We keep being asked for a compact indoor switchgear lineup for ring-fed substations: load switches for two ring cables, plus a circuit breaker feeding the transformer. It should be modular metal cubicles, at 24 kV, 630 A, 50 Hz. It has to carry 20 kA for 1 s (50 kA peak) and withstand 125 kV impulse and 50 kV for a minute, all to IEC 62271-200, with IP3X outside. We'd build 600 lineups a year, and I want factory cost under €12,000 each.

Stations are small. The lineup can be at most 1.8 m wide and 1.4 m deep with everything parked. Each section has to go through a door 900 mm wide and 2 m high, and weigh under 450 kg. It bolts to floor rails 769 mm apart with M16 bolts. Single-core cables, 26 to 38 mm thick, come up through the floor with 13 mm lug holes. There is free space behind the lineup, so if something blows up inside, it must vent that way and not at the operator.

One person works it. No lever should need more than 300 N, and everything must still close and open by hand with the battery dead. The ring switches also need remote operation from the 24 V DC station battery, and the breaker must trip with that battery down to 70 %. Nobody may get at a cable that isn't earthed, earth a switch that's closed, or open an isolating switch while the breaker is closed. These utilities still accept SF6 if you want it, but nobody is to handle gas on site.

## Design

**What the ratings ask of the copper**

1. At 630 A I choose 40 × 8 mm copper bar with rounded edges: 318 mm², so 2.0 A/mm², or 2.7 at an 11 mm bolt hole. At 50 kA peak, bars 230 mm apart push each other with about 1.9 kN/m. The longest span is 750 mm. Lying flat, the bar resists with its 40 mm side: 1,900 × 0.75² / 8 = 134 N m, over 2,133 mm³, gives 63 MPa.

2. The earth strap is 30 × 4.76 mm, or 143 mm². At 20 kA that is 140 A/mm² between its bolted laps, roughly 120 K of heating in one second.

**Getting three phases into a 375 mm bay**

3. The phases stand one behind another, 230 mm apart, with 190 mm between bars. Side by side, even with the bars on edge, one cubicle needs 2 × 190 + 3 × 8 + 2 × 136 = 676 mm. Three of those make 2,028 mm, over the 1.8 m limit. In depth they fit a 940 mm cubicle.

4. The bars are epoxy coated, and live bolt heads have rubber caps. Bare metal needs about 220 mm to earth, so 470 mm for a bay with a 30 mm terminal, and four equal bays would take 1,880 mm. Coated, the least distance is 136 mm, at the side-sheet windows. The impulse level therefore depends on the coating and has to be proven.

5. The lineup is three separate cubicles: 375, 750 and 375 mm. One common gas tank would save joints, but would bring nearly the whole mass in as one piece. Here the busbars run in air, and only the contacts sit in sealed gas units, so site joints are bolts.

**One switch that cannot be closed and earthed together**

6. A single rotor has three positions, 60° apart: closed, open, earthed. Separate load and earthing switches would need an interlock between them, but one set of blades cannot be in two places.

7. The contacts are in SF6 at 0.4 bar gauge. In a rotary switch with 60° steps, neighbouring positions lie one radius apart. A 220 mm air gap means at least 440 mm across, while 1.8 m leaves 434 mm a bay after the end walls. In gas the blade radius is 82 mm.

8. The tank is two cast epoxy shells with 12 mm walls, so the housing is also the insulator. Gas pressure lifts the upper shell with 0.04 MPa × 198 × 782 mm = 6.2 kN, or 0.8 kN on each of eight M8 bolts. Steel nut bars spread this along the resin flange.

9. The blades are pairs of 24 × 4.76 mm copper: 3.0 A/mm² in the plain section and 4.2 at the spring bolts.

10. A hand that moves slowly must not make a slow contact. Each spindle loads a toggle spring, which throws the rotor after dead centre. The motor on the ring switches turns the switching spindle: 20 N m × 45/18 = 50 N m, against an estimated 28 N m needed.

**A breaker that stores its own energy**

11. Each pole is an SF6 puffer with a 62 mm bore. Vacuum interrupters need less stroke and no gas, but three bought bottles weigh on the cost aim, and the resin casting and gas filling already exist for the switches. The price is a breaking duty we must prove ourselves.

12. The pole crank has a 48 mm radius and swings 90°, which gives 2 × 48 × sin 45° = 68 mm of rod travel. Main blades carry the load current. The arcing pin sits 37 mm deep in its tulip, so it parts last.

13. Two closing springs each go from 440 to 1,660 N over 56 mm: 59 J each, 118 J together. Closing also loads the 60 J opening spring, so a closed breaker can always trip without supply.

14. Charging takes three lever strokes through a ratchet. The springs ask about 67 N m at most, or 235 N at 285 mm. One 70° stroke for the whole 190° would multiply that by 2.7, to about 640 N.

15. The trip latch and its roller run on needle bearings, and the coil's plunger gets a 2 mm run-up. Both are there for the weak battery.

**Keeping hands off live cables**

16. A bolt stands on each door's grip. Unless the rotor is earthed, a sector on its shaft stops the bolt after 2 mm, and the door needs 16 mm to come off its studs. In the feeder, the spindle that earths the rotor also throws an earthing switch at the cable.

17. The closed breaker holds a second bolt up in a notched disc on the disconnector's spindle. This lock is mechanical and works with no battery.

18. Relief flaps are cut into the rear walls. Slits are 2 mm wide, under the 2.5 mm of IP3X, and polyamide screws hold the flaps until pressure breaks them.

**How it is made at 600 a year**

- Cubicle sheets: 1.9 mm galvanised steel, laser cut and folded; the side sheets are punched, because their tapped collars are drawn out of the sheet. At 600 to 1,800 of each a year, press dies are hard to pay back. All three cubicles share the same left and right side sheets.
- Doors and covers: 1.52 mm DC01, powder coated after welding.
- Switch shells, rotors and pole casings: filled epoxy, gelled under pressure round any inserts. One switch design in all three cubicles gives 1,800 a year to carry the moulds. Spigots locate the halves, one in a slot because they shrink unequally.
- Fascias: injection moulded PC-ABS with 1° draft.
- Main contacts: silvered copper. Arcing contacts: tungsten-copper.
- Drives: laser-cut plate and turned shafts; ratchet, cam and latches hardened.
- Bought: relay, indicators, gear motors, trip coil, shock absorber, needle bearings, gauges, seals.

**Order of assembly**

1. Cast the resin parts; fit contacts and rotor; close, evacuate, fill and leak-test each switch.
2. Build the poles, bolt them to their frame, add the spring drive.
3. Build each cubicle round its switch: left side, front wall, shelf, switch, right side, floor.
4. Fit the switch drives, then the breaker, copper, wiring, rear wall and fascias.
5. On site, screw each cubicle to its left neighbour, slide the busbars in from the ends and bolt them from above, fit end walls, roofs and wiring duct.
6. Run the control supply through the duct, fit covers, hang doors, test.

**Check against the brief**

- Width 1.8 m: met, 1,568 mm; about 1,600 with the right-hand guards open.
- Depth 1.4 m: met, about 1,240 mm over the parked charging lever.
- Door 900 × 2,000 mm: met, about 786 mm wide over the earth link on its side, and about 1,685 high.
- Section under 450 kg: estimated 400 kg for the breaker cubicle; to be weighed.
- Floor rails: met, 17 mm holes in rows 769 mm apart.
- Cables: M12 studs and cleats suit 26 to 38 mm, but the stud caps are shaped for lug palms up to 26 mm wide. The wider lugs of the thickest cables don't fit them: missed. These need a larger cap, cut for the widest palm and impulse tested with it.
- Levers under 300 N: switching met by calculation, 40 N m / 0.28 m = 143 N, except for closing and opening the ring switches, where the gear motor's drag comes on top and is still open. Charging not shown: with 6 N m of friction it takes (67 + 6) / 0.285 = 256 N, and the lever's return spring comes on top. To be measured; above 300 N the handle must grow.
- Hand operation without battery: met for breaker and disconnector, by spring and lever. Open for the ring switches: their gear motors stay in mesh, so lever and toggle spring must turn them too. Their drag must be worked out, or a clutch added.
- Remote ring switches: missed as wired. Each has a 24 V motor and a control unit with a local/remote selector, but no line for remote commands is wired to it yet. It needs that line and a control unit with inputs for it, as all nine poles of the present plug are taken.
- Trip at 70 % voltage: to be tested; estimated 29 N from the coil against 20 N needed.
- No earthing of a closed switch, no isolating with the breaker closed: met by the rotor, the fork wheel on its shaft that bars the other spindle, and the locking bolt.
- No access to an unearthed cable: missed in two cases. With the door off, the switch cannot be closed, but its earth can still be undone unless the guard is padlocked. The bolt that drops when the door comes off must bar the earthing spindle too; cable tests with the earth lifted then need another access. In the feeder, the door bolt also reads the disconnector, not the cable's own earthing blades. That door needs a second bolt, which only the shaft of the closed blades frees.
- 630 A heating, 20 kA and 50 kA, 125 and 50 kV, IEC 62271-200: to be tested.
- IP3X: missed, as several slots are wider than 2.5 mm. The ring switches' fascias leave 4 mm open above the motor shutter's finger. All three switch fascias leave a slot 9 to 12 mm wide behind the door bolt, and the disconnector's leaves 3 mm behind the locking bolt. The notches in the doors' top edges, which pass the fascias' screws, leave 6 mm. All these slots need covers that still let bolts, finger and doors move.
- Venting to the rear: flaps fitted; opening pressure to be tested, and by an internal arc test that the front holds.
- No gas work on site: units arrive filled and sealed; leakage over life to be tested.
- €12,000: not costed; parts and hours must be priced before release. The common switch, folded sheet without dies and own puffer poles serve it.

Weak spots still open: coated clearances below 220 mm, until the impulse test; only about 10 J estimated to spare on closing, to be measured, with stronger springs if it runs short; and a faulty gas unit must be exchanged whole, which the buyer has yet to answer. Creepage on the bars' support posts is 95 + 7 × 31.5 mm, about 315 mm down to the voltage tap, where 280 is wanted.

**Doors that can still expose an unearthed cable**

The model that follows has neither of the two new door locks, nor the command lines, the larger caps or the slot covers. All of them hold up its release, the locks first, since a life hangs on them.

design.py (build123d, millimetres) builds the pieces and their assembly, and ends with product, the parts list, where each made piece names the folder of its shop programs. Part 1 of 8:

FILE: design.py
"""Modular medium voltage switchgear, 24 kV 630 A: switch cubicle, circuit breaker cubicle, switch cubicle."""

import math

from build123d import *


# x runs from the left cubicle's side, y back from the end doors' faces, z up from the floor.
# Panels are drawn about the lower left front corner of their cubicle or bay.

# ---- Stock thicknesses
SKIN, WALL, PLATE, LINK, CRANK, BAR = 1.52, 1.9, 3.04, 4.76, 6.35, 7.94

# ---- Holes
CLEAR = {3: 3.4, 4: 4.5, 5: 5.5, 6: 6.6, 8: 9, 10: 11, 12: 13.5}
PITCH = {3: 0.5, 4: 0.7, 5: 0.8, 6: 1, 8: 1.25, 10: 1.5, 12: 1.75, 16: 2, 20: 1.5}  # M20 is fine
CLINCH_HOLE, COLLAR_H = 8.7, {4: 1.4, 6: 1.8}
TAP_DRILL = {3: 2.5, 4: 3.3, 5: 4.2, 6: 5, 8: 6.8, 10: 8.5, 12: 10.2, 16: 14, 20: 18.5}
THREAD_DEPTH = {6: 12, 8: 15, 10: 18, 16: 23}  # of blind holes
TIGHT, BUSH_D = 0.02, 25  # holes for dowels are reamed so far under size; seat of the bronze bushes
RIVET_HOLE, SMALL_RIVET_HOLE, TAPPING_PILOT, PANE_PILOT, SHEET_PILOT = 5, 3.4, 2.3, 2.4, 3.3

# ---- Lineup
BAY = 375
MID, WIDE, LENGTH = BAY / 2, 2 * BAY, 4 * BAY
CUBICLES = [(0, BAY), (BAY, WIDE), (BAY + WIDE, BAY)]  # left side and width
DEPTH, HEIGHT, TOP = 940, 1600, 1680
FRAME_Y, FACE_Y = 20, -100  # fronts of the side sheets, and of covers and fascias
REAR_Y, EAVE_Z = DEPTH - WALL, HEIGHT - WALL
PHASE_PITCH, PHASE_MID = 230, 480
PHASES = [PHASE_MID + k * PHASE_PITCH for k in (-1, 0, 1)]

# ---- Cubicle shell
SIDE_FLANGE, FOOT_FLANGE, FLANGE_HOLE_X = 28, 54, 17
ANCHOR_D, ANCHOR_X, ANCHOR_Y, ANCHOR_ROWS = 17, 20, 87, 769
ANCHOR_YS = (ANCHOR_Y, ANCHOR_Y + ANCHOR_ROWS)
END_SCREWS = [(80, z) for z in (130, 620, 1120)] + [(y, 1583) for y in (314, 602, 833)] + [(880, 1412), (821, 1205)] + [(853, z) for z in (858, 649, 361, 196, 30)]
COUPLINGS = [(105, 190), (105, 850), (200, 1583), (720, 1583), (820, 850), (820, 250)]  # screwed from the left cubicle, whose right side is in reach
SHACKLE_D, SHACKLE_YS, SHACKLE_Z = 22, (47, 903), 1560  # a cubicle is lifted by four shackles before its roof goes on
BUS_WINDOW_Y, BUS_WINDOW_Z = (70, 866), (1262, 1568)
FLOOR_X, FLOOR_STUD_X, FLOOR_STUD_YS = 36, 44, (140, 820)
FLOOR_Z, SILL_Y, SILL_Z = 2 * WALL, 24, 60
SHELF_STUD_YS, SHELF_STUD_DROP, SHELF_FLANGE, SHELF_REAR_FLANGE = (200, 760), 19, 30, 40
WALL_Y, WALL_FOOT_Z, WALL_RIVET_ZS = FRAME_Y + WALL, 930, (1010, 1290, 1570)
REAR_RIVET_ZS = (60, 700, 1060, 1560)  # clear of the relief flaps
RELIEF_X, RELIEF_ZS, RELIEF_WEB, SLIT = 21, [(250, 650), (1290, 1510)], 40, 2  # cable room, busbar room
LEDGE_W, LEDGE_RIB, LEDGE_SCREW_V = 44, 25, 12
ROOF_SCREW_YS = (200, 500, 800)
END_FLANGE, END_REAR_FLANGE, END_LIP = 32, 27, 28
POST_RIVET_Y, POST_RIVET_ZS = 37, [233 + 320 * k for k in range(4)]
DUCT_Y, DUCT_SCREW_Y, DUCT_SCREW_X, DUCT_RIVET_X, DUCT_FOOT = 368, 325, 12, 70, 26
LID_Z = TOP - SKIN
PLINTH_Y, PLINTH_X, PLINTH_H, PLINTH_LEDGE, PLINTH_SCREW = -10, 24, 40, 16, (14.5, 28)

# ---- Doors
DOOR_Z, DOOR_GAP, DOOR_BACK_Y, DOOR_LIP = (42, 960), 2, 19, 27
DOOR_LIFT, DOOR_STUD_ZS = 16, (160, 850)
DEEP_DOOR_Y = -90
WINDOW_X, WINDOW_W, WINDOW_H, WINDOW_SCREW = 253, 70, 126, 68
END_WINDOW_ZS, MID_WINDOW_ZS = (253, 648), (466, 648)
SIGHT_W, SIGHT_H, PANE_W, PANE_H, PANE_T, GASKET_T = 54, 116, 90, 154, 6, 6
GRIP_W, GRIP_OUT, SHORT_GRIP_W, SHORT_GRIP_OUT, GRIP_RIVET_Y = 240, 80, 125, 56, 8
GRIP_HEEL, SHORT_GRIP_HEEL = DOOR_BACK_Y - 0.5, 40  # so far behind the face a grip bears on the door's top as it lifts it
HOOD_X, HOOD_Z, HOOD_Y, HOOD_LIP = (400, 700), (43, 812), -280, 10
HOOD_OPENING_X, HOOD_OPENING_Z = (432, 668), (85, 788)
HOOD_RIVETS = [(HOOD_X[0] + 13, HOOD_Y, HOOD_Z[1] - 8), (HOOD_X[1] - 13, HOOD_Y, HOOD_Z[1] - 8)]
HOOK_W, HOOK_Y, HOOK_Z = 12, -130, 556

# ---- Low voltage covers
COVER_W, COVER_FOOT_Z, COVER_SCREW_U, COVER_SCREW_Z = 367, 1351, 117.5, 1645
LOW_OPENING, HIGH_OPENING = (278, 105, 1426.5), (292, 227, 1474.5)  # width, height, height of the middle
PANEL_Y = FACE_Y + SKIN
MODULE_XS, MODULE_Z, MODULE_BEZEL, MODULE_CUTOUT = (100, 210), 1426, (96, 48), (92, 45)  # IEC 61554
RELAY_AT, RELAY_BEZEL, RELAY_CUTOUT = (239, 1475), (176, 222), (162, 202)
TEST_AT, TEST_BEZEL, TEST_CUTOUT = (112, 1418), (52, 75), (45, 68)
RAIL_Z, RAIL_LENGTH, RAIL_RIVET_U, ROW_START_U = 1520, 275, 125, 10
TERMINAL_STRIP, CONTROL_BREAKER = (6, 6.2, 47.7, 31.5), (2, 17.8, 85, 44)  # ways, pitch, height, depth of the shoulder
CASE_DEPTH, TEST_DEPTH, TEST_ROW_V, RELAY_PLUG, RELAY_INPUTS, INPUT_PITCH = 70, 60, 18, (-30, 60), (-40, -39), 9

# ---- Fascias; u and v run right and up from the switch shaft
SHAFT_Z = 1185
FASCIA_V, FASCIA_WALL, FASCIA_DRAFT, INNER_BLEND = (-198.5, 164.5), 2.5, 1, 0.8
FASCIA_TAB_U, FASCIA_TAB_VS = 127.5, (-204.5, 176)
SPINDLE_U, SPINDLE_V = 100, 115
DISC_D, BEZEL_D, BEZEL_T, PORT_D = 44, 80, 1.5, 34
DISC_RIM = (4, 5.8)  # depths of its faces
LAMPS_V, LAMPS_BEZEL, LAMPS_CUTOUT = -57, (74, 36), (68, 30)
LABEL_HOLES = [(-158, -158.5), (-118, -158.5)]
GUARD_U, GUARD_PIN_U, GUARD_PIN_OUT, GUARD_PIN_D, GUARD_T = 76, 167, 4, 5, 3
GUARD_SWING, END_GUARD_SWING = 180.6, 195.8  # open, a guard lies on the next fascia, or at the lineup's end on the edge of its own
EARTH_GUARD_V, SWITCH_GUARD_V = (79, 153), (-192, -3)
HINGE_H, HINGE_PEG_U, HINGE_PEG, HINGE_FOOT, HINGE_BORE = 8, 159.5, (3, 7), 2.5, GUARD_PIN_D + 0.3
EYES, EYE_H = [(124, 115), (102, -60)], 28

# ---- Gas switch, about its shaft (u, y, v)
EPOXY = 12
TANK_R, TANK_Y, TANK_CORNER, HOOP_W, HOOP_H = 88, (100, 860), 33, 28, 6
SPLIT_V, CROWN_V, SHELL_GASKET, SHELL_GASKET_T = 75, 113, (6.5, 11), 3.8  # the gasket lies so far outside the tank
FLANGE_U, FLANGE_Y = 152, (61, 899)
SHELL_BOLTS = [(s * 116, PHASE_MID + 220 * (k - 1.5)) for s in (-1, 1) for k in range(4)]
SHELL_SPIGOTS, SPIGOT, NUT_BAR_W = [(s * 116, PHASE_MID - s * 220) for s in (-1, 1)], (12, 6), 18
SPIGOT_PLAY, SPIGOT_SLOT = 0.3, 3  # one socket is so much longer toward the other: the halves shrink unequally
MOUNT_BOLTS = [(s * 140, PHASE_MID + k * 264) for s in (-1, 1) for k in (-1, 1)]
SHELF_Z, SHELF_OPENING_U = SHAFT_Z + SPLIT_V - EPOXY, 128
NOSE_Y, NOSE_U, NOSE_BOLTS = WALL_Y + WALL, 68, [(s * 50, k * 40) for s in (-1, 1) for k in (-1, 1)]
GAUGE_U, BORE_D, TAIL_Y = -52, 50, 888
GLAND_Y, GLAND_BOLTS, GLAND_RECESS = NOSE_Y + 9, [(0, -40), (0, 40)], (62, 54)  # the recess: width, and reach above the shaft
HOUSING_FLANGE, HOUSING_L, RING_LEAD_IN = (58, 4), 44, (3, 20)  # the cone that eases an O-ring into its bore: length, angle
MEMBRANE_AT, MEMBRANE, MEMBRANE_T = (780, 30), (90, 56), 2  # a thin field near the tank's rear: 15 MPa as filled, bursts at about 3 bar
TAIL_BOLT_R, TAIL_BOLT_ANGLES = 38, (90, 210, 330)
TOP_TERMINAL_V, POCKET_V, LOW_TERMINAL_V, TERMINAL_D, PROUD = 220, -108, -165, 30, 2  # the joint faces stand clear of the resin
BLADE_OFFSET = -26  # the blades' plane, in front of the terminals
BLADE_YS = [y + BLADE_OFFSET for y in PHASES]
BLADE_R, BLADE_W, BLADE_BOLT_R, CONTACT_R, CONTACT_W = 82, 24, 35.5, 62, 30
STEP = 60  # degrees between closed, open and earthed
EARTHED = 90 + STEP  # the blades' direction as drawn
EARTH_CONTACT_V, EARTH_BOSS_U = 36, -110
ROTOR_D, ROTOR_HEX, ROTOR_HEX_L, SHAFT_D = 56, 32, 50, 25
STUB_Y, STUB_COLLAR, STUB_CONE = NOSE_Y + 0.5, 38, (4.5, 15)  # the rotor's shaft ends behind the tank's face; its cone: length, angle
DRIVE_HEX, DRIVE_HEX_L, DRIVE_PILOT = 16, 16, (16.5, 21)  # the drive's shaft plugs into it
ROTOR_FLOAT = 0.3  # to the shaft's end and to the rear pin's; the fixed contacts are set to the blades in their bolt holes
CONTACT_SPRING, BLADE_SPRING, CONTACT_SPRING_L = (14, 2.2), (12, 1.8), 14  # outside and wire of each; fitted length
LEAD_IN, LEAD_IN_ANGLE = 1.8, 20  # the bevel by which a blade rides onto its contact
BLADE_SLOT, CONTACT_HOLE = (3.2, 9.7), 10.2  # an open pair finds a contact that stands 1 mm off its plane
RUNNER_AT, RUNNER, MAGNET = (19, 72), (18, 7.5), (10, 5)  # diameter and thickness of each
INSERT, GAS_PORT, EARTH_CONTACT = (14, 22, [11]), (20, 26, [9, 19]), (20, 55, [7, 15])  # cast in: diameter, length, grooves
TOP_TERMINAL, LOW_TERMINAL = (TERMINAL_D, TOP_TERMINAL_V - CROWN_V, [32, 75]), (TERMINAL_D, POCKET_V - LOW_TERMINAL_V, [28])
WAIST_R, WAIST_DEPTH = 20, 1.5
BUSBAR_THREAD, GAS_THREAD, EARTH_TONGUE = 25, 13, 28
VALVE_PORT, VALVE_THREAD, VALVE_SEAT, GAUGE_STEM = (20, 44, [12, 32]), 30, (17, 28), 10

# ---- Switch drive; depths run forward from the base plate's face
BASE_Y = WALL_Y - PLATE
DRIVE_U, DRIVE_V, FRONT_PLATE_U = 157, (-190, 160), -132
WHEEL_AT, LOOSE_AT, REAR_ARM_AT, TOGGLE_AT, GEAR_AT, COLLAR_AT, FRONT_AT, DOG_AT, BOLT_CAM_AT, SOCKET_AT = 7, 15, 22, 41, 60, 68, 72, 75.5, 76.5, 108
CENTRES = math.hypot(SPINDLE_U, SPINDLE_V)
SPINDLE_ANGLE = math.degrees(math.atan2(SPINDLE_V, SPINDLE_U))
THROW_R, THROW_LEAD = 89, 36  # open, the pin stands so far off the line of centres; crank and wheel each turn one step
SWING, ARM_R, ARM_ANGLE, PIN_D, TOGGLE_PIN_AT = 180, 30, 270, 12, 1
STOP_R, STOP_ANGLE, STOP_RING, STOP_RING_AT, OVERRUN, HORN_R = 54, 48, (36, 11.5, 16), 7.5, 6, 136.5  # the ring: outside, bore, length
SOCKET_D, SOCKET_BORE, SOCKET_DEPTH, SOCKET_SLOT = 25, 16.5, 30, (6.5, 12)  # takes the operating lever and its cross pin
CRANK_ROD_D, CRANK_SHANK, CRANK_THROW, CRANK_GRIP, CRANK_BEND = 16, 250, 280, 150, 32
CROSS_PIN, CROSS_PIN_AT, CRANK_REST = (6, 28), 21, (1170, 450)
TOGGLE_ANCHOR_U, TOGGLE_SEATS, TOGGLE_SPRING, HEAVY_TOGGLE_SPRING = -115, (29, 40), (36, 5.5), (36, 6)
GEAR_MODULE, GEAR_TEETH, PINION_TEETH, PINION_ANGLE, BACKLASH = 2, 45, 18, 90, 0.15
MOTOR_SCREWS = [(-15, 42), (15, 42), (0, 26)]
MOTOR_SOCKET, SIGNAL_CAM_R, SIGNAL_CAM_T = (SPINDLE_U, 45), (11, 13), 12
SLIDE_W, SHOULDER_SCREWS = 22, {5: (7, (7, 2), (11, 2.7)), 6: (9, (9, 5), (13, 3.1))}  # the interlocks slide on screws DIN 923: thread length, shoulder, head
SHUTTER_U, SHUTTER_V, SHUTTER_OUT, SHUTTER_TRAVEL, SHUTTER_SCREWS = (136, 160), (-66, 27), 35, (0, 12.5), [(149, -40), (149, 18)]
SHUTTER_RAMP, SHUTTER_ROLLER_V, SHUTTER_CAM, SHUTTER_TIE = (2, 10, 30), 5.7, (-2, 0), (68, 10)  # the ramp: start, length, angle
SHUTTER_FINGER_U, SHUTTER_FINGER_V, SHUTTER_FINGER_OUT, SHUTTER_TAIL_V = 104.1, (-74, -53.5), 62, (-119, -88)
BOLT_SCREWS, BOLT_TRAVEL, BOLT_CAM_R, BOLT_TOOTH_U, BOLT_TOOTH_V = [(0, -88), (0, -152)], (-12, DOOR_LIFT + 3), 30, (86, 98), -73.5
LOCK_U, LOCK_SCREW_VS, LOCK_TRAVEL, LOCK_FOOT_Z, LOCK_R, LOCK_NOTCH_U, LOCK_TOOTH_W = -34, (-120, -178), (0, 16), 830, 47, -17, 10

# ---- Copper and cable room
BAR_W, BAR_T, BAR_EDGE, BAR_BEND, EARTH_BAR_T = 40, 8, 1.5, 16, 5
BUS_Z, UNDER_Z = SHAFT_Z + TOP_TERMINAL_V, SHAFT_Z + LOW_TERMINAL_V
POST_R, POST_FOOT_R, POST_L, POST_RIBS = 22, 30, 175, (14, 28, 21, 7)  # the ribs: height, first, pitch, count
DIVIDER_RAIL_W, DIVIDER_RAIL_H, DIVIDER_RAIL_END, DIVIDER_STUD_YS, DIVIDER_STUD_V, BACKING_W = 72, 32, 45, (365, 595), 50, 58
POST_TIP = WALL + DIVIDER_RAIL_H + POST_L  # from the cubicle's right side
POST_INSERT, POST_THREAD, CAPACITOR_L, TAP_LEAD_R = (20, 32, [16]), 23, 95, 16
RING_POST_Z, RING_LUG_Z, FEEDER_POST_Z, FEEDER_LUG_Z = 960, 890, 640, 410
FEEDER_JOG, FEEDER_JOG_ZS = 92, (610, 550)  # sets the bare earthing contacts 220 from the open earthing switch
BOOT_R, BOOT_H, BOOT_WALL = 21, 18, 4
STUD_CAP, BOLT_CAP, CAP_GAP = (40, 33), (28, 14), 1  # diameter and height of each; a bolt's cap stands clear of the bar
STUD_CAP_GRIP, LUG_PALM = 19, (26, 6)  # the cap grips the stud from this height on; width and thickness of a lug's palm
CABLE_IN, GROMMET_D, CLEAT_Z, CLEAT_BACK = {BAY: 193, WIDE: 233 + FEEDER_JOG}, 60, 110, 40
EARTH_Y, EARTH_BAR_W, STRAP_X, EARTH_LINK_X, EARTH_FIX_X, EARTH_STUD_IN = 48, 30, 4, 24, 70, 130  # 143 mm2 or more: 140 A/mm2 at 20 kA
CT_X, CT_TOP_Z, CT_SIZE, CT_LEG, CT_BOLTS = 915, 1100, (180, 160, 238), 40, [(s * 55, k * 55) for s in (-1, 1) for k in (-1, 1)]
CT_FACE_Z, CT_CORE_DROP, CT_NECK, CT_SHOULDER, CT_RIB_DROPS = CT_TOP_Z - CT_SIZE[2] - PROUD, 85, 84, (125, 175), (192, 214)
PRIMARY_D, PRIMARY_BEND, PRIMARY_STUB, PRIMARY_SPREAD = 24, 36, 32, 72
CT_CORE = (74, 128, 50)  # bore, outside, width: 1350 mm2, 1.75 T at twenty times the rated current
WINDING_BUILD, WINDING_LEAD_R, WINDING_GAP = 3, 55, 10  # the first and the last turn leave a gap where they rise
SECONDARY_TURNS, SECONDARY_WIRE = 120, 1.7  # 600 / 5 A, 10 VA, class 5P20
BEAM_W, BEAM_H, BEAM_RIVET_U = 150, 45, 45
RISER_X, RISER_SLANT_ZS = 835, (482, 645)
EARTHER_X, EARTHER_Z, EARTHER_BRACKET_YS, EARTHER_STUD_V = 1093, 520, (110, 790), 24
EARTH_CRANK, EARTH_DRIVER, ROCKER, EARTHER_SWING = (80, 113), (26, 290), (30, 160), 90.4  # radius and angle of each pin, when earthed
CRANK_STOP, CRANK_EAR, STOP_POST_FOOT = (57, 180), (65, 156), (30, 3)  # radius and angle of the stop and of the ear that meets it; the foot: diameter, thickness
EARTH_CRANK_Y, EARTH_ROD_Y, EARTH_ROD_W, EARTH_ROD_T = 29.5, 37.7, 25, 12.7
ROD_COVER_X, ROD_COVER_Y, ROD_COVER_TOP_Z, ROD_COVER_FOOT, ROD_COVER_SCREWS = (580, 806), 58, 1398, (722, 22), [(738, 69), (788, 69)]  # the foot: from this x on, width
STOP_ARM_Y, STOP_ARM_L, STOP_PAD, STOP_PAD_Y, BRAID_LUG = 54, 90, (12, 25, 180), 47, (-30, -6)
EARTHER_D, EARTHER_BOLTS, EARTHER_SPRING_U, BLADE_HUB_R, BRAID_X = 23.9, (-80, -98), -228, 18, 1060
JAW_D, JAW_L, JAW_SPIGOT, EARTHING_BLADE_W, EARTHING_BLADE_U, BRIDGE_U, BRIDGE_V = 25, 30, 10, 25, (-264, -68), (-107, -71), -26
SPACER_L, SPACER_TUBE = 7.4, (10, 1.5)

# ---- Breaker poles, about the casing's middle on the floor
POLE_X, POLE_SIZE, POLE_Z, POLE_FLAT = 550, (190, 110), (130, 800), 76
FRAME_X, FRAME_Z, FRAME_END_Y = 410, (95, 690), 800
FOOT_U, FOOT_ZS, FOOT_BOLT_Y = FRAME_X + PLATE - POLE_X, (290, 640), 22
STUD_ZS, STUD_BOSS_U, STUD_FACE_U = (440, 740), 110, 122
ROD_U, ROD_D, PUFFER_D, PUFFER_Z = -40, 20, 62, (588, 700)
REFILL_R, REFILL_HOLE, REFILL_ANGLES, REFILL_VALVE, REFILL_LIFT = 23.5, 9, range(-90, 91, 45), (59, 1), 1.5  # the valve: outside, thickness
POLE_SHAFT, POLE_SHAFT_D, POLE_BOSS_U = (-20, 190), 16, -110
BEARING_HEAD, BEARING_RING_U, BEARING_END_U, GUIDE_D, GUIDE_FOOT_Z = (38, -93), -86.5, -52, 26, 528
KEY_RIB, KEY_RIB_Z, POLE_PORT, POLE_MEMBRANE = (5, 6), (420, 760), (102, 170), (-45, 50)
INNER_CRANK_R, OUTER_CRANK_R, POLE_SWING, INSULATING_LINK = 48, 45, 90, 190
ROD_PIN_RISE, PISTON_Z, PISTON_H, ROD_TIP_Z, ARC_PIN_Z = 35, 606, 12, 622, 693
ARC_PIN_D, ARC_TIP_L, TULIP_D, TULIP_BORE, TULIP_LIP, TULIP_L, TULIP_SLIT, ROD_SOCKET = 10, 14, 13.4, 10.4, 9.4, 40, (1.2, 36), 20
MAIN_PIVOT, MAIN_BLADE_L, MAIN_PIN_R, MAIN_OPEN, MAIN_PIN_LEAD = (56, 540), 60, 52, 170, 39  # open, the rod is 10 short of pulling link and blade straight
MAIN_SPRING_R, MAIN_SPACER_L, MAIN_BLADE_RS = 30, 7.6, (13, 10)
BRAID_RISE, BRAID_SAG = 18, (22, 346)
BEARER_YS, BEARER_X, BEARER_BOLT_XS = (160, 595), (440, 640), (470, 600)

# ---- Breaker drive; points are (y, z), angles run from +y toward +z
FACEPLATE_X, FACEPLATE_Z, FACEPLATE_DEPTH = (451, 649), (182, 480), 7
BUTTON_X, CLOSE_Z, TRIP_Z, BUTTON = 528, 456, 393, 29
FLAG_XS, FLAG_WINDOW, FLAG_R = (574, 613), (32, 19), 66
LEVER_X, LEVER_T, LEVER_TOP_Z, LEVER_Y, LEVER_SLOT_Z = 481, 15.88, 636, (-295, -283), (256, 388)
BREAKER_PLATE_X, BREAKER_PLATE_Z, BREAKER_PLATE_Y = (422, 678), (78, 795), HOOD_Y + 5
FACEPLATE_Y = BREAKER_PLATE_Y - FACEPLATE_DEPTH
CAM_AXIS, MAIN_AXIS, TRIP_AXIS, CLOSE_AXIS = (-205, 328), (-148, 273), (-42, 328), (-177, 560)
CHEEK_X, CHEEK_Z, CHEEK_BOLT_ZS, CHEEK_STUD_ZS = (477, 632), (140, 770), (300, 740), (160, 750)  # inner faces
RATCHET_X, CLOSE_LATCH_X, TRIP_LATCH_X, CAM_X, SPRING_CRANK_X, OUTPUT_X = 497.5, 517, 533, 551, 637.3, 437
CAM_HEX, JOURNAL_D, BUSH_PLAY, POST_D, POST_BAR = 22, 20, 0.12, 16, 15.88  # half the play is left when a bush is pressed in and its shaft plated
RATCHET_TEETH, RATCHET_R, PAWL_R, PAWL_ANGLES, PAWL_REACH, STROKE = 18, (39, 45), 58, (100, 40), 35, 70
TOOTH_ROOT, PAWL_HOOK, PAWL_PEG, PAWL_SPRING = 1.7, (-8, 16), (7.5, -19), (5, 1, 3)  # about the pivot; coil radius, wire, turns
SIGNAL_FLAT = (JOURNAL_D / 2 - 2, JOURNAL_D / 2)  # the main shaft's end works the auxiliary switch
CHARGED, CAM_LIFT, CAM_DROP = 190, (195, 320), 335  # turns of the cam shaft from rest
LATCH_PIN_R, CAM_R, ROLLER_D, LATCH_ROLLER = 28, (22, 64), 30, (32, 15)
ROLLER_BEARING, CLOSING_ROLLER, LATCH_PIN_D = (PIN_D, 16, 8), (24, 15), 8  # the cam roller's needles: bore, outside, width
LATCH_HOOK, LATCH_NOSE, LATCH_ARM_H, LATCH_FACE = (2.5, 0.3, 10), 132, 16, 8  # the hook: depth, set against its spring-back, root radius
LATCH_BEARING, LATCH_HUB_D, LATCH_POST_D, LATCH_FLOAT = (20, 28, 16), 40, 25, 0.3  # the needle bearing: bore, outside, width
DAMPER_ARM, DAMPER_STROKE, DAMPER_SPARE, DAMPER_CAP = (88, 275), 12.5, 1, 22.5  # radius and angle of its roller; the buffer ends the stroke first
DAMPER_BEAM_Y, DAMPER_BEAM_H, DAMPER_BOLT_PITCH = (-100, -80), 40, 20
PAWL_STUD_D, PAWL_STRAP_W, PAWL_STRAP_T, PAWL_STRAP_BOLTS = 12, 24, 12.7, [(45, 0), (95, 0)]  # about the stud
MAIN_SWING, FULL_SWING, OUTPUT_R, OPENING_ARM, BUFFER_R, BUFFER_ANGLE, BUFFER_BORE = 40, 42.5, 93, 70, 48, 290, 15.5
SPRING_CRANK_R, CLOSING_ANCHOR_Z, OPENING_ANCHOR, LEVER_ANCHOR, PEG_D, PEG_NECK = 28, 745, (-95, 731), (-94, 541.5), 4, 2.8
HOOK_GROOVE_D, OPENING_GROOVE, SPRING_POST_D = 12, (14, 9), 20
INTERLOCK_X, INTERLOCK_PEG, ROLLER_PIN_X = 525.05, (0, -55), 524.2
GUIDE_Y, GUIDE_Z, COIL_Z, ROD_OFFSET = (-250, -115), (383, 478), 425, 8
CLOSE_PUSH, TRIP_PUSH, TRIP_GAP, ROD_SEAT, SET_COLLAR = 6, 6, 1, (7.95, 13.5), (16, 8)
COIL_D, COIL_STROKE, COIL_RUN_UP = 48, 8, 2
HANDLE_SCREW_ZS, CLOSING_SPRING_X, OPENING_SPRING_X, LEVER_SPRING_X, SPRING_FLAG_X = (355, 370), 670, 586, 504, 598.5
CLOSING_SPRING, OPENING_SPRING, LEVER_SPRING, LATCH_SPRING, TRIP_SPRING = (36, 7), (40, 7.5), (12, 1.6), (12, 1.1, 56), (16, 1.6, 46.5)  # outside, wire, length

# ---- Wiring: places of grommets and ties, (x, z) in their cubicle
GROMMET_HOLE, GROMMET_BORE, GROMMET_FLANGE, STAND_OFF = 20, 15, 25, 5
AUX_BODY, AUX_HOLES, AUX_HINGE, AUX_ROLLER = (27.8, 15.9, 10.3), [(-11.1, 5.15), (11.1, -5.15)], (-11.5, 8.2), (25, 3.6)  # microswitch V3
AUX_ROLLER_D, AUX_TILT, AUX_SWING, AUX_PRESS, AUX_PLUNGER = 4.8, 6.89, 6.8, 5, (6.3, 10.85)
AUX_COMMON_U, AUX_CONTACT_VS, TAB_L = -9, (4.5, -1.5), 8
RISER_U, CROSS_V, LAMPS_SOCKET_DEPTH, TAP_AT, RAIL_TAB_Y, RAIL_TAB_DROP = -100, 75, 18, 10, 335, 52
DRIVE_RISER_TIES, DRIVE_CROSS_TIES = [(RISER_U, v) for v in (-105, 10, 125)], [(u, CROSS_V) for u in (-66, -15, 48)]
LOW_GROMMET, BUS_GROMMET, BAY_GROMMETS, CT_GROMMET, TAP_GROMMET = (50, 1017), (216, 1622), [(340, 1622), (410, 1622)], (637, 1125), (700, 1017)
FOOT_TIES, PANEL_TIES, BUS_TIES = [(x, 965) for x in (110, 200, 290)], [(175, 1382), (265, 1382)], [(x, 1655) for x in (50, 156, 276, 340)]
BAY_TIES, RELAY_TIES = [(340, 1450), (340, 1555)], [(475, 1575), (610, 1575)]
CT_TIES, TAP_TIES = [(550, 1180), (BAY + MID + RISER_U, 1270)], [(620, 1040), (510, 1040)]
WIRE_RAIL_Y, WIRE_RAIL_W, WIRE_RAIL_ZS, SHORT_WIRE_RAIL_ZS = 150, 28, [110 + 130 * k for k in range(7)], [680, 800, 920]
SENSOR_Z, SENSOR_CUTOUT, SENSOR_TIES = 62, (30, 16), [(PHASES[0] - 35 + k * PHASE_PITCH / 2, 30) for k in range(5)]
DIVIDER_TIE_YS, BEAM_TIE_YS, SECONDARY_AT = [222, 305, 390, 505, 620], [PHASES[0] - 70 + k * PHASE_PITCH / 2 for k in range(5)], (98, -22)
CHEEK_GROMMET, CHEEK_TIES, SIGNAL_TIE, BREAKER_PLUG = (-35, 240), [(-20, z) for z in (310, 440, 560, 670)], (-85, 240), (626, -25, 735)
COIL_TIE, COVER_TAB = (-85, 505), (335, 1610)


# ======================================================================== Features

WAYS = {"+x": Vector(1, 0, 0), "-x": Vector(-1, 0, 0), "+y": Vector(0, 1, 0), "-y": Vector(0, -1, 0), "+z": Vector(0, 0, 1), "-z": Vector(0, 0, -1)}
CUT = Mode.SUBTRACT


def facing(point, way):
    """The plane at point whose normal is way; its x lies along x, or along y if way does."""
    return Plane(origin=point, x_dir=(0, 1, 0) if way[1] == "x" else (1, 0, 0), z_dir=WAYS[way])


def at(point, way="+z", turn=0):
    return facing(point, way).location * Rot(0, 0, turn)


def polar(r, angle, about=(0, 0)):
    return (about[0] + r * math.cos(math.radians(angle)), about[1] + r * math.sin(math.radians(angle)))


def heading(a, b):
    return math.degrees(math.atan2(b[1] - a[1], b[0] - a[0]))


def middle(span):
    return (span[0] + span[1]) / 2


def size(span):
    return span[1] - span[0]


def about(centre, width):
    return (centre - width / 2, centre + width / 2)


def block(xs, ys, zs, mode=Mode.ADD):
    with Locations((middle(xs), middle(ys), middle(zs))):
        Box(abs(size(xs)), abs(size(ys)), abs(size(zs)), mode=mode)


def bosses(points, way, d, length, mode=Mode.ADD):
    """Cylinders that start at the points and run along way."""
    with Locations(*[at(p, way) for p in points]):
        Cylinder(d / 2, length, align=(Align.CENTER, Align.CENTER, Align.MIN), mode=mode)


def holes(points, axis, d, reach=4):
    """Holes along x, y or z that reach to both sides of the points."""
    with Locations(*[at(p, "+" + axis) for p in points]):
        Hole(d / 2, reach)


def pad(plane, sketch, start, end, mode=Mode.ADD):
    extrude(plane.offset(start) * sketch, amount=end - start, dir=plane.z_dir, mode=mode)


def oblong(w, h, r=0):
    with BuildSketch() as outline:
        RectangleRounded(w, h, r) if r else Rectangle(w, h)
    return outline.sketch


def cutouts(points, axis, w, h, r=0, reach=4):
    for point in points:
        pad(facing(point, "+" + axis), oblong(w, h, r), -reach, reach, CUT)


def collars(seats, d, t):
    """Tapped collars that are drawn out of a sheet; each seat is a point on its face and the way that the collar looks."""
    for point, way in seats:
        bosses([point], way, d + t, COLLAR_H[d])
        holes([point], way[1], d)


def tie_bridges(points, axis, along):
    """Pairs of slots through a sheet; a tie round the bar between them holds wires that run along it."""
    across = next(a for a in "xyz" if a not in (axis, along))
    sizes = {axis: 8, along: 7, across: 3.2}
    with Locations(*[Vector(p) + WAYS[side + across] * 4.6 for p in points for side in "+-"]):
        Box(*[sizes[a] for a in "xyz"], mode=CUT)


def drafted(plane, w, h, r, depth, draft=1, mode=Mode.ADD, blend=0):
    """A rounded block that stands on the plane and narrows by its draft; blend rounds its far edge."""
    lean = depth * math.tan(math.radians(draft))
    with BuildPart(mode=Mode.PRIVATE) as body:
        loft([plane * oblong(w, h, r), plane.offset(depth) * oblong(w - 2 * lean, h - 2 * lean, r)], ruled=True)
        if blend:
            fillet(body.edges().group_by(Axis(plane.origin, plane.z_dir))[-1], blend)
    add(body.part, mode=mode)


def drafted_bosses(points, way, d, length, mode=Mode.ADD):
    with Locations(*[at(p, way) for p in points]):
        Cone(d / 2, d / 2 - length * math.tan(math.radians(1)), length, align=(Align.CENTER, Align.CENTER, Align.MIN), mode=mode)


def outline(points, r=0):
    with BuildSketch() as shape:
        area = sum(a[0] * b[1] - a[1] * b[0] for a, b in zip(points, [*points[1:], points[0]]))
        Polygon(*(points if area > 0 else points[::-1]), align=None)
        if r:
            fillet(shape.vertices(), r)
    return shape.sketch


def turned(profile, place=Location(), mode=Mode.ADD):
    """Revolves (radius, height) points about the z of place."""
    revolve(place * (Plane.XZ * outline(profile)), Axis.Z.located(place), mode=mode)


def stepped(start, *steps, bore=0):
    """Profile of a shaft: each step is a diameter and the height where it ends."""
    points, z = [(bore / 2, start)], start
    for d, end in steps:
        points += [(d / 2, z), (d / 2, end)]
        z = end
    return points + [(bore / 2, z)]


def lathed(profile, lead=0.5):
    """A turned piece, with a lead-in on each square outer edge that has room for one."""
    corners, points = [Vector(p) for p in profile], []
    for before, p, ahead in zip(corners[-1:] + corners, corners, corners[1:] + corners[:1]):
        come, go = p - before, ahead - p
        sharp = p.X > 0 and come.dot(go) == 0 and come.cross(go).Z > 0 and min(come.length, go.length) > 2.9 * lead
        points += [p - come.normalized() * lead, p + go.normalized() * lead] if sharp else [p]
    turned([(p.X, p.Y) for p in points])


def tapped_holes(points, way, d, depth=None):
    """Blind holes that run along way: the thread, two pitches of core hole, and the drill's point."""
    depth, core = depth or THREAD_DEPTH[d], TAP_DRILL[d] / 2
    floor = depth + 2 * PITCH[d]
    for point in points:
        turned([(0, 0), (d / 2, 0), (d / 2, depth), (core, depth), (core, floor), (0, floor + 0.6 * core)], at(point, way), CUT)


def bore_mouths(points, way, d):
    """Cones that ease an O-ring into the bores that run along way."""
    length, angle = RING_LEAD_IN
    for point in points:
        turned([(0, 0), (d / 2 + length * math.tan(math.radians(angle)), 0), (d / 2, length), (0, length)], at(point, way), CUT)


def waisted(d, length, waists):
    """A conductor that resin is cast round; its waists key it, and are round so as not to raise the field."""
    with BuildPart() as conductor:
        lathed(stepped(0, (d, length)))
        for z in waists:
            with BuildSketch(Plane.XZ), Locations((d / 2 - WAIST_DEPTH + WAIST_R, z)):
                Circle(WAIST_R)
            revolve(axis=Axis.Z, mode=CUT)
    return conductor.part


def cast_in(d, length, grooves):
    """Profile of a knurled piece that resin is cast round; the grooves key and seal it."""
    r = d / 2
    return [(0, 0), (r, 0), *[p for z in grooves for p in ((r, z - 2), (r - 1.2, z - 2), (r - 1.2, z + 2), (r, z + 2))], (r, length), (0, length)]


def sheds(core, rim, first, pitch, count):
    """Profile points of an insulator's ribs."""
    return [p for k in range(count) for z in [first + k * pitch] for p in ((core, z - 5), (rim - 1, z - 2), (rim, z - 1), (rim, z + 1), (rim - 1, z + 2), (core, z + 5))]


def hexagon(flats):
    with BuildSketch() as shape:
        RegularPolygon(flats / 2, 6, major_radius=False)
    return shape.sketch


def two_flats(d, flats):
    with BuildSketch() as shape:
        Circle(d / 2)
        Rectangle(d + 1, flats, mode=Mode.INTERSECT)
    return shape.sketch


def mill_flats(flats, zs, reach=25):
    for side in (-1, 1):
        block((-reach, reach), (side * flats / 2, side * reach), zs, CUT)


def lever(*eyes):
    """Outline drawn taut round circles (centre, radius), listed anticlockwise."""
    normals = [heading(a, b) - math.degrees(math.acos((ra - rb) / math.dist(a, b))) for (a, ra), (b, rb) in zip(eyes, eyes[1:] + eyes[:1])]
    with BuildSketch() as shape:
        with BuildLine():
            for k, (centre, r) in enumerate(eyes):
                come, go, (ahead, ahead_r) = normals[k - 1], normals[k], eyes[(k + 1) % len(eyes)]
                ThreePointArc(polar(r, come, centre), polar(r, come + (go - come) % 360 / 2, centre), polar(r, go, centre))
                Line(polar(r, go, centre), polar(ahead_r, go, ahead))
        make_face()
    return shape.sketch


def strip(points, width):
    """Outline of a cranked bar with round ends."""
    with BuildSketch() as shape:
        for a, b in zip(points, points[1:]):
            add(lever((a, width / 2), (b, width / 2)))
    return shape.sketch


def arc_slot(r, start, sweep, width, centre=(0, 0)):
    with BuildSketch() as shape:
        with BuildLine(mode=Mode.PRIVATE) as path:
            CenterArc(centre, r, start, sweep)
        SlotArc(path.edge(), width)
    return shape.sketch


def plate(sketch, t, mode=Mode.ADD):
    pad(Plane.XY, sketch, 0, t, mode)


def eyes(points, d):
    """Holes through a flat piece."""
    holes([(*p, 0) for p in points], "z", d, 20)


def long_edges(span, width):
    return [((span[0], -width / 2), (span[1], -width / 2)), ((span[1], width / 2), (span[0], width / 2))]


def lead_ins(edges, faces=(0,)):
    """Bevels a blade's faces at these heights along the edges; the metal lies to their left."""
    slope = math.tan(math.radians(LEAD_IN_ANGLE))
    for start, end in edges:
        along = Vector(end) - Vector(start)
        for z in faces:
            wedge = outline([(-1, z), (LEAD_IN / slope, z), (-1, abs(z - LEAD_IN - slope))])
            pad(Plane(origin=(*start, 0), x_dir=(-along.Y, along.X, 0), z_dir=along), wedge, 0, along.length, CUT)


def bent(points, t, r=None):
    """Section of a bent strip: the points run along one face, and the metal lies to their left."""
    r, line = r or t, [Vector(p) for p in points]
    ways = [(b - a).normalized() for a, b in zip(line, line[1:])]
    lefts = [Vector(-w.Y, w.X) for w in ways]
    other = [p + (a + b) * (t / (1 + a.dot(b))) for p, a, b in zip(line, lefts[:1] + lefts, lefts + lefts[-1:])]
    with BuildSketch() as section:
        Polygon(*line, *other[::-1], align=None)
        for k in range(1, len(line) - 1):
            inner, outer = (other[k], line[k]) if ways[k - 1].cross(ways[k]).Z > 0 else (line[k], other[k])
            fillet(section.vertices().sort_by_distance(inner)[0], r)
            fillet(section.vertices().sort_by_distance(outer)[0], r + t)
    return section.sketch


def tray(side, level, first, second, t, flanges):
    """A sheet whose outer face looks toward side at level, and spans the two other axes in x, y, z order.
    flanges: for an edge, the outside height of its flange (negative: folded outward), or (height, return lip). Inner radius t."""
    inward, spans = -WAYS[side], dict(zip([a for a in "xyz" if a != side[1]], (first, second)))
    flat = {a: (lo + 2 * t * ("-" + a in flanges), hi - 2 * t * ("+" + a in flanges)) for a, (lo, hi) in spans.items()}
    flat[side[1]] = (level, level + t * sum(inward))
    block(flat["x"], flat["y"], flat["z"])
    for edge, flange in flanges.items():
        height, lip = flange if isinstance(flange, tuple) else (flange, 0)
        along = next(a for a in spans if a != edge[1])
        corner = {side[1]: flat[side[1]][height < 0], edge[1]: spans[edge[1]][edge[0] == "+"], along: middle(flat[along])}
        plane = Plane(origin=[corner[a] for a in "xyz"], x_dir=WAYS[edge], z_dir=WAYS[edge].cross(inward * height))
        points = [(-3 * t, 0), (0, 0), (0, abs(height))] + [(-lip, abs(height))] * bool(lip)
        pad(plane, bent(points, t), *about(0, size(flat[along])))


def both_sides(width, x):
    return (x, width - x)


# ======================================================================== Cubicle shells

DIVIDER_STUDS = {z: [(y, z + s * DIVIDER_STUD_V) for y, s in zip(DIVIDER_STUD_YS, (-1, 1))] for z in (RING_POST_Z, FEEDER_POST_Z)}
EARTHER_STUDS = [(y + k * 22, EARTHER_Z + s * EARTHER_STUD_V) for y, k in zip(EARTHER_BRACKET_YS, (-1, 1)) for s in (-1, 1)]
SPINDLES = [(SPINDLE_U, SPINDLE_V), (SPINDLE_U, -SPINDLE_V)]  # earthing, switching
TOGGLE_ANCHORS = [(TOGGLE_ANCHOR_U, v) for u, v in SPINDLES]
PILLARS = [polar(STOP_R, -STOP_ANGLE, SPINDLES[0]), polar(STOP_R, STOP_ANGLE, SPINDLES[1]), *TOGGLE_ANCHORS]
STOP_POST = polar(*CRANK_STOP, SPINDLES[0])
LOCK_SCREWS = [(LOCK_U, v) for v in LOCK_SCREW_VS]
FASCIA_TABS = [(s * FASCIA_TAB_U, v) for s in (-1, 1) for v in FASCIA_TAB_VS]
BEAM_RIVETS = [(CT_X + s * BEAM_RIVET_U, CT_TOP_Z + 25) for s in (-1, 1)]
HANGER_RIVETS = [(x, SHELF_Z - SHELF_STUD_DROP) for x, _ in BEAM_RIVETS]
ROOF_AND_PLINTH_SEATS = {s: [((s * FLANGE_HOLE_X, y, EAVE_Z - WALL), "-z") for y in ROOF_SCREW_YS] + [((s * PLINTH_SCREW[0], WALL_Y, PLINTH_SCREW[1]), "+y")] for s in (1, -1)}
RIGHT_SEATS = [((-WALL, y, z), "-x") for y, z in END_SCREWS]
LEFT_SEATS = [((WALL, y, z), "+x") for y, z in END_SCREWS + COUPLINGS]
LID_SEATS = [((x, DUCT_SCREW_Y, LID_Z - SKIN), "-z") for x in both_sides(BAY, DUCT_SCREW_X)]
COVER_SEATS = [((x, PANEL_Y + SKIN, COVER_SCREW_Z), "+y") for x in about(MID, 2 * COVER_SCREW_U)]


def on_front(points, y, x=MID):
    """Points given about the switch shaft, as they lie in the cubicle."""
    return [(x + u, y, SHAFT_Z + v) for u, v in points]


def on_wall(points, x0=0, y=WALL_Y):
    return [(x0 + x, y, z) for x, z in points]


def wall_grommets(width):
    return [LOW_GROMMET, BUS_GROMMET] + [*BAY_GROMMETS, CT_GROMMET, TAP_GROMMET] * (width == WIDE)


def flanged_side():
    with BuildPart() as sheet:
        tray("-x", 0, (FRAME_Y, REAR_Y), (0, EAVE_Z), WALL, {"-y": SIDE_FLANGE, "+y": SIDE_FLANGE, "-z": FOOT_FLANGE, "+z": SIDE_FLANGE})
        cutouts([(0, middle(BUS_WINDOW_Y), middle(BUS_WINDOW_Z))], "x", size(BUS_WINDOW_Y), size(BUS_WINDOW_Z), 30)
        cutouts([(0, EARTH_Y, SILL_Z - LINK / 2)], "x", EARTH_BAR_W + 3, 8, 1)  # passes the earth link
        holes([(0, y, SHACKLE_Z) for y in SHACKLE_YS], "x", SHACKLE_D)
        holes([(0, y, SHELF_Z - SHELF_STUD_DROP) for y in SHELF_STUD_YS], "x", 6)
        holes([(FLANGE_HOLE_X, FRAME_Y, z) for z in WALL_RIVET_ZS] + [(FLANGE_HOLE_X, REAR_Y, z) for z in REAR_RIVET_ZS], "y", RIVET_HOLE)
        holes([(FLANGE_HOLE_X, FRAME_Y, z) for z in DOOR_STUD_ZS], "y", CLEAR[6])
        collars(ROOF_AND_PLINTH_SEATS[1], 6, WALL)
        holes([(ANCHOR_X, y, 0) for y in ANCHOR_YS], "z", ANCHOR_D)
        holes([(FLOOR_STUD_X, y, 0) for y in FLOOR_STUD_YS], "z", 6)
    return sheet.part


def make_left_side_sheet():
    with BuildPart() as sheet:
        add(flanged_side())
        collars(LEFT_SEATS, 6, WALL)  # take the screws of the end wall, or of the next cubicle
    return sheet.part


def make_right_side_sheet():
    left = flanged_side()
    with BuildPart() as sheet:
        mirror(left, Plane.YZ)
        collars(RIGHT_SEATS, 6, WALL)  # take the end wall's screws
        holes([(0, y, z) for y, z in COUPLINGS], "x", CLEAR[6])
        holes([(0, y, z) for y, z in sum(DIVIDER_STUDS.values(), EARTHER_STUDS)], "x", 6)
    return sheet.part


def make_wire_rail(zs=WIRE_RAIL_ZS):  # keeps the wires on the right side sheet, away from what is live
    with BuildPart() as rail:
        tray("-y", WIRE_RAIL_Y, (-WALL - WIRE_RAIL_W, -WALL), (zs[0] - 15, zs[-1] + 15), SKIN, {"-x": 12, "+x": 20})
        tie_bridges([(-WALL - WIRE_RAIL_W / 2, WIRE_RAIL_Y, z) for z in zs], "y", "z")
    return rail.part


def make_short_wire_rail():
    return make_wire_rail(SHORT_WIRE_RAIL_ZS)


def make_floor(width=BAY):
    cable_x = width - CABLE_IN[width]
    with BuildPart() as floor:
        tray("-z", WALL, both_sides(width, FLOOR_X), (SILL_Y, REAR_Y - 0.5), WALL, {"-y": (SILL_Z - WALL, 40), "+y": 20})
        holes([(x, y, WALL) for x in both_sides(width, FLOOR_STUD_X) for y in FLOOR_STUD_YS], "z", CLEAR[6])
        holes([(cable_x, y, WALL) for y in PHASES], "z", GROMMET_D)
        cutouts([(cable_x, PHASE_MID, WALL)], "z", 2, 2 * PHASE_PITCH)  # no steel ring closes round a single phase
        holes([(EARTH_FIX_X, EARTH_Y, SILL_Z)], "z", CLEAR[8])
        if width == WIDE:
            holes([(BRAID_X - BAY, EARTH_Y, SILL_Z)], "z", CLEAR[10])
        holes([(width - EARTH_STUD_IN, EARTH_Y, SILL_Z)], "z", CLEAR[12])
    return floor.part


def make_wide_floor():
    return make_floor(WIDE)


def make_shelf(width=BAY):
    with BuildPart() as shelf:
        tray("+z", SHELF_Z, both_sides(width, WALL), (NOSE_Y + 0.5, REAR_Y - WALL - 0.5), WALL, {"-x": SHELF_FLANGE, "+x": SHELF_FLANGE, "+y": SHELF_REAR_FLANGE})
        cutouts([(MID, PHASE_MID + 8, SHELF_Z)], "z", 2 * SHELF_OPENING_U, size(FLANGE_Y) - 24, 40)
        cutouts([(MID, FLANGE_Y[0], SHELF_Z)], "z", 2 * NOSE_U + 4, 80)
        cutouts([(MID, FLANGE_Y[1] - 8, SHELF_Z)], "z", 2 * TAIL_BOLT_R + 24, 20, 3)  # passes the rear cover's bolts
        holes([(MID + u, y, SHELF_Z) for u, y in MOUNT_BOLTS], "z", CLEAR[8])
        holes([(x, y, SHELF_Z - SHELF_STUD_DROP) for x in both_sides(width, WALL) for y in SHELF_STUD_YS], "x", CLEAR[6])
        if width == WIDE:
            cutouts([(MID + 182, NOSE_Y, SHELF_Z)], "z", 110, 2 * (EARTH_ROD_Y + EARTH_ROD_T + 2 - NOSE_Y), 3)  # passes the earthing rod
            holes([(x - BAY, y, SHELF_Z) for x, y in ROD_COVER_SCREWS], "z", SHEET_PILOT)
            holes(on_wall(HANGER_RIVETS, -BAY, REAR_Y - WALL), "y", RIVET_HOLE)
    return shelf.part


def make_wide_shelf():
    return make_shelf(WIDE)

def make_front_wall(width=BAY):
    bays = [MID + x for x in range(0, width, BAY)]
    with BuildPart() as wall:
        tray("-y", WALL_Y, both_sides(width, 4), (WALL_FOOT_Z, LID_Z), WALL, {"-z": 10.5, "+z": -26})
        cutouts([(x, WALL_Y, LID_Z) for x in range(0, width + 1, BAY)], "y", 20, 12, reach=30)  # for the covers' sides
        holes([(x, WALL_Y, z) for x in both_sides(width, FLANGE_HOLE_X) for z in WALL_RIVET_ZS], "y", RIVET_HOLE)
        holes([(MID + s * RAIL_RIVET_U, WALL_Y, RAIL_Z) for s in (-1, 1)], "y", RIVET_HOLE)
        holes([p for x in bays for p in on_front(FASCIA_TABS, WALL_Y, x)], "y", SHEET_PILOT)
        holes([(x + s * COVER_SCREW_U, WALL_Y - 13, LID_Z) for x in bays for s in (-1, 1)], "z", SHEET_PILOT)
        holes(on_wall(wall_grommets(width)), "y", GROMMET_HOLE)
        tie_bridges(on_wall(FOOT_TIES + PANEL_TIES + [(bay + x, z) for bay in range(0, width, BAY) for x, z in BUS_TIES]), "y", "x")
        holes(on_front(NOSE_BOLTS, WALL_Y), "y", CLEAR[8])
        holes(on_front([(0, 0)], WALL_Y), "y", SHAFT_D + 3)
        holes(on_front(SPINDLES, WALL_Y), "y", JOURNAL_D + 2)
        holes(on_front(PILLARS + [(GAUGE_U, 0)], WALL_Y), "y", 18)
        if width == WIDE:
            holes([(x - BAY, WALL_Y, z) for x, z in BEAM_RIVETS], "y", RIVET_HOLE)
            holes(on_front(LOCK_SCREWS + [STOP_POST], WALL_Y), "y", CLEAR[8])
            tie_bridges(on_wall([*RELAY_TIES, CT_TIES[0], *TAP_TIES]), "y", "x")
            tie_bridges(on_wall([*BAY_TIES, CT_TIES[1]]), "y", "z")
    return wall.part


def make_wide_front_wall():
    return make_front_wall(WIDE)


def shear_screws(width, z):
    return [(bay + MID, DEPTH, z + LEDGE_SCREW_V) for bay in range(0, width, BAY)]


def make_rear_wall(width=BAY):
    """Each room's relief flap is slit free on three sides, and lies on the side sheets' flanges and on a ledge, to which plastic screws hold it.
    These break, and the webs along its top fold, at 45 mbar (cable room) or 100 mbar (busbar room); the doors' studs hold 150 mbar or more."""
    flap, slots = both_sides(width, RELIEF_X), 3 * width // BAY - 1
    pitch = (size(flap) - RELIEF_WEB) / slots
    with BuildPart() as wall:
        block(both_sides(width, 1), (REAR_Y, DEPTH), (0, EAVE_Z))
        holes([(x, DEPTH, z) for x in both_sides(width, FLANGE_HOLE_X) for z in REAR_RIVET_ZS], "y", RIVET_HOLE)
        for zs in RELIEF_ZS:
            cutouts([(x, DEPTH, middle(zs)) for x in flap], "y", SLIT, size(zs) + SLIT)
            cutouts([(width / 2, DEPTH, zs[0])], "y", size(flap), SLIT)
            cutouts([(flap[0] + RELIEF_WEB / 2 + (k + 0.5) * pitch, DEPTH, zs[1]) for k in range(slots)], "y", pitch - RELIEF_WEB, SLIT)
            holes(shear_screws(width, zs[0]), "y", CLEAR[3])
        if width == WIDE:
            holes([(x - BAY, DEPTH, z) for x, z in HANGER_RIVETS], "y", CLEAR[10])  # for the rivets' heads
    return wall.part


def make_wide_rear_wall():
    return make_rear_wall(WIDE)


def make_flap_ledge(width=BAY):
    """Backs a relief flap's lower slit, about which it is drawn; spot welded to the wall below it."""
    with BuildPart() as ledge:
        tray("+y", REAR_Y, both_sides(width, SIDE_FLANGE + 1), about(0, LEDGE_W), WALL, {"-z": LEDGE_RIB})
        holes(shear_screws(width, 0), "y", 3, 3 * WALL)
    return ledge.part


def make_wide_flap_ledge():
    return make_flap_ledge(WIDE)


def make_roof(width=BAY):
    with BuildPart() as roof:
        block(both_sides(width, 1), (NOSE_Y + 0.5, DEPTH), (EAVE_Z, HEIGHT))
        holes([(x, y, HEIGHT) for x in both_sides(width, FLANGE_HOLE_X) for y in ROOF_SCREW_YS], "z", CLEAR[6])
        holes([(bay + x, DUCT_Y + DUCT_FOOT / 2, HEIGHT) for bay in range(0, width, BAY) for x in both_sides(BAY, DUCT_RIVET_X)], "z", RIVET_HOLE)
    return roof.part


def make_wide_roof():
    return make_roof(WIDE)


def make_left_end_wall():
    with BuildPart() as wall:
        tray("+x", 0, (FRAME_Y, DEPTH), (0, HEIGHT), WALL, {"-y": (END_FLANGE, END_LIP), "+y": (END_REAR_FLANGE, END_LIP), "-z": END_FLANGE, "+z": END_FLANGE})
        holes([(0, y, z) for y, z in END_SCREWS], "x", CLEAR[6])
        holes([(-END_FLANGE, POST_RIVET_Y, z) for z in POST_RIVET_ZS], "x", RIVET_HOLE)
        holes([(-ANCHOR_X, middle(ANCHOR_YS), 0)], "z", CLEAR[8])
    return wall.part


def make_right_end_wall():
    left = make_left_end_wall()
    with BuildPart() as wall:
        mirror(left, Plane.YZ)
    return wall.part


def make_end_post():
    """Angle that closes the end wall's front edge to a box, against arc pressure; about its rivet row."""
    with BuildPart() as post:
        tray("-x", 0, (-11, 13), (-700, 700), WALL, {"+y": END_FLANGE - 2 * WALL - 0.5})
        holes([(0, 0, z - middle(POST_RIVET_ZS[1:3])) for z in POST_RIVET_ZS], "x", RIVET_HOLE)
    return post.part


def make_duct_wall():
    with BuildPart() as duct:
        section = bent([(DUCT_SCREW_Y - 12, LID_Z - SKIN), (DUCT_Y - SKIN, LID_Z - SKIN), (DUCT_Y - SKIN, HEIGHT), (DUCT_Y + DUCT_FOOT, HEIGHT)], SKIN)
        pad(Plane.YZ, section, *both_sides(BAY, 1))
        holes([(x, DUCT_Y + DUCT_FOOT / 2, HEIGHT) for x in both_sides(BAY, DUCT_RIVET_X)], "z", RIVET_HOLE)
        collars(LID_SEATS, 6, SKIN)
    return duct.part


def make_duct_lid():
    """Roofs the wiring duct and the low voltage room; the cover is screwed to its front flange."""
    with BuildPart() as lid:
        tray("+z", TOP, about(MID, COVER_W - 4 * SKIN), (PANEL_Y, FRAME_Y + 1), SKIN, {"-y": 48})
        block(both_sides(BAY, 1), (FRAME_Y + 1, DUCT_Y), (LID_Z, TOP))
        holes([(x, DUCT_SCREW_Y, TOP) for x in both_sides(BAY, DUCT_SCREW_X)], "z", CLEAR[6])
        holes([(MID + s * COVER_SCREW_U, WALL_Y - 13, TOP) for s in (-1, 1)], "z", CLEAR[4])
        collars(COVER_SEATS, 4, SKIN)
    return lid.part
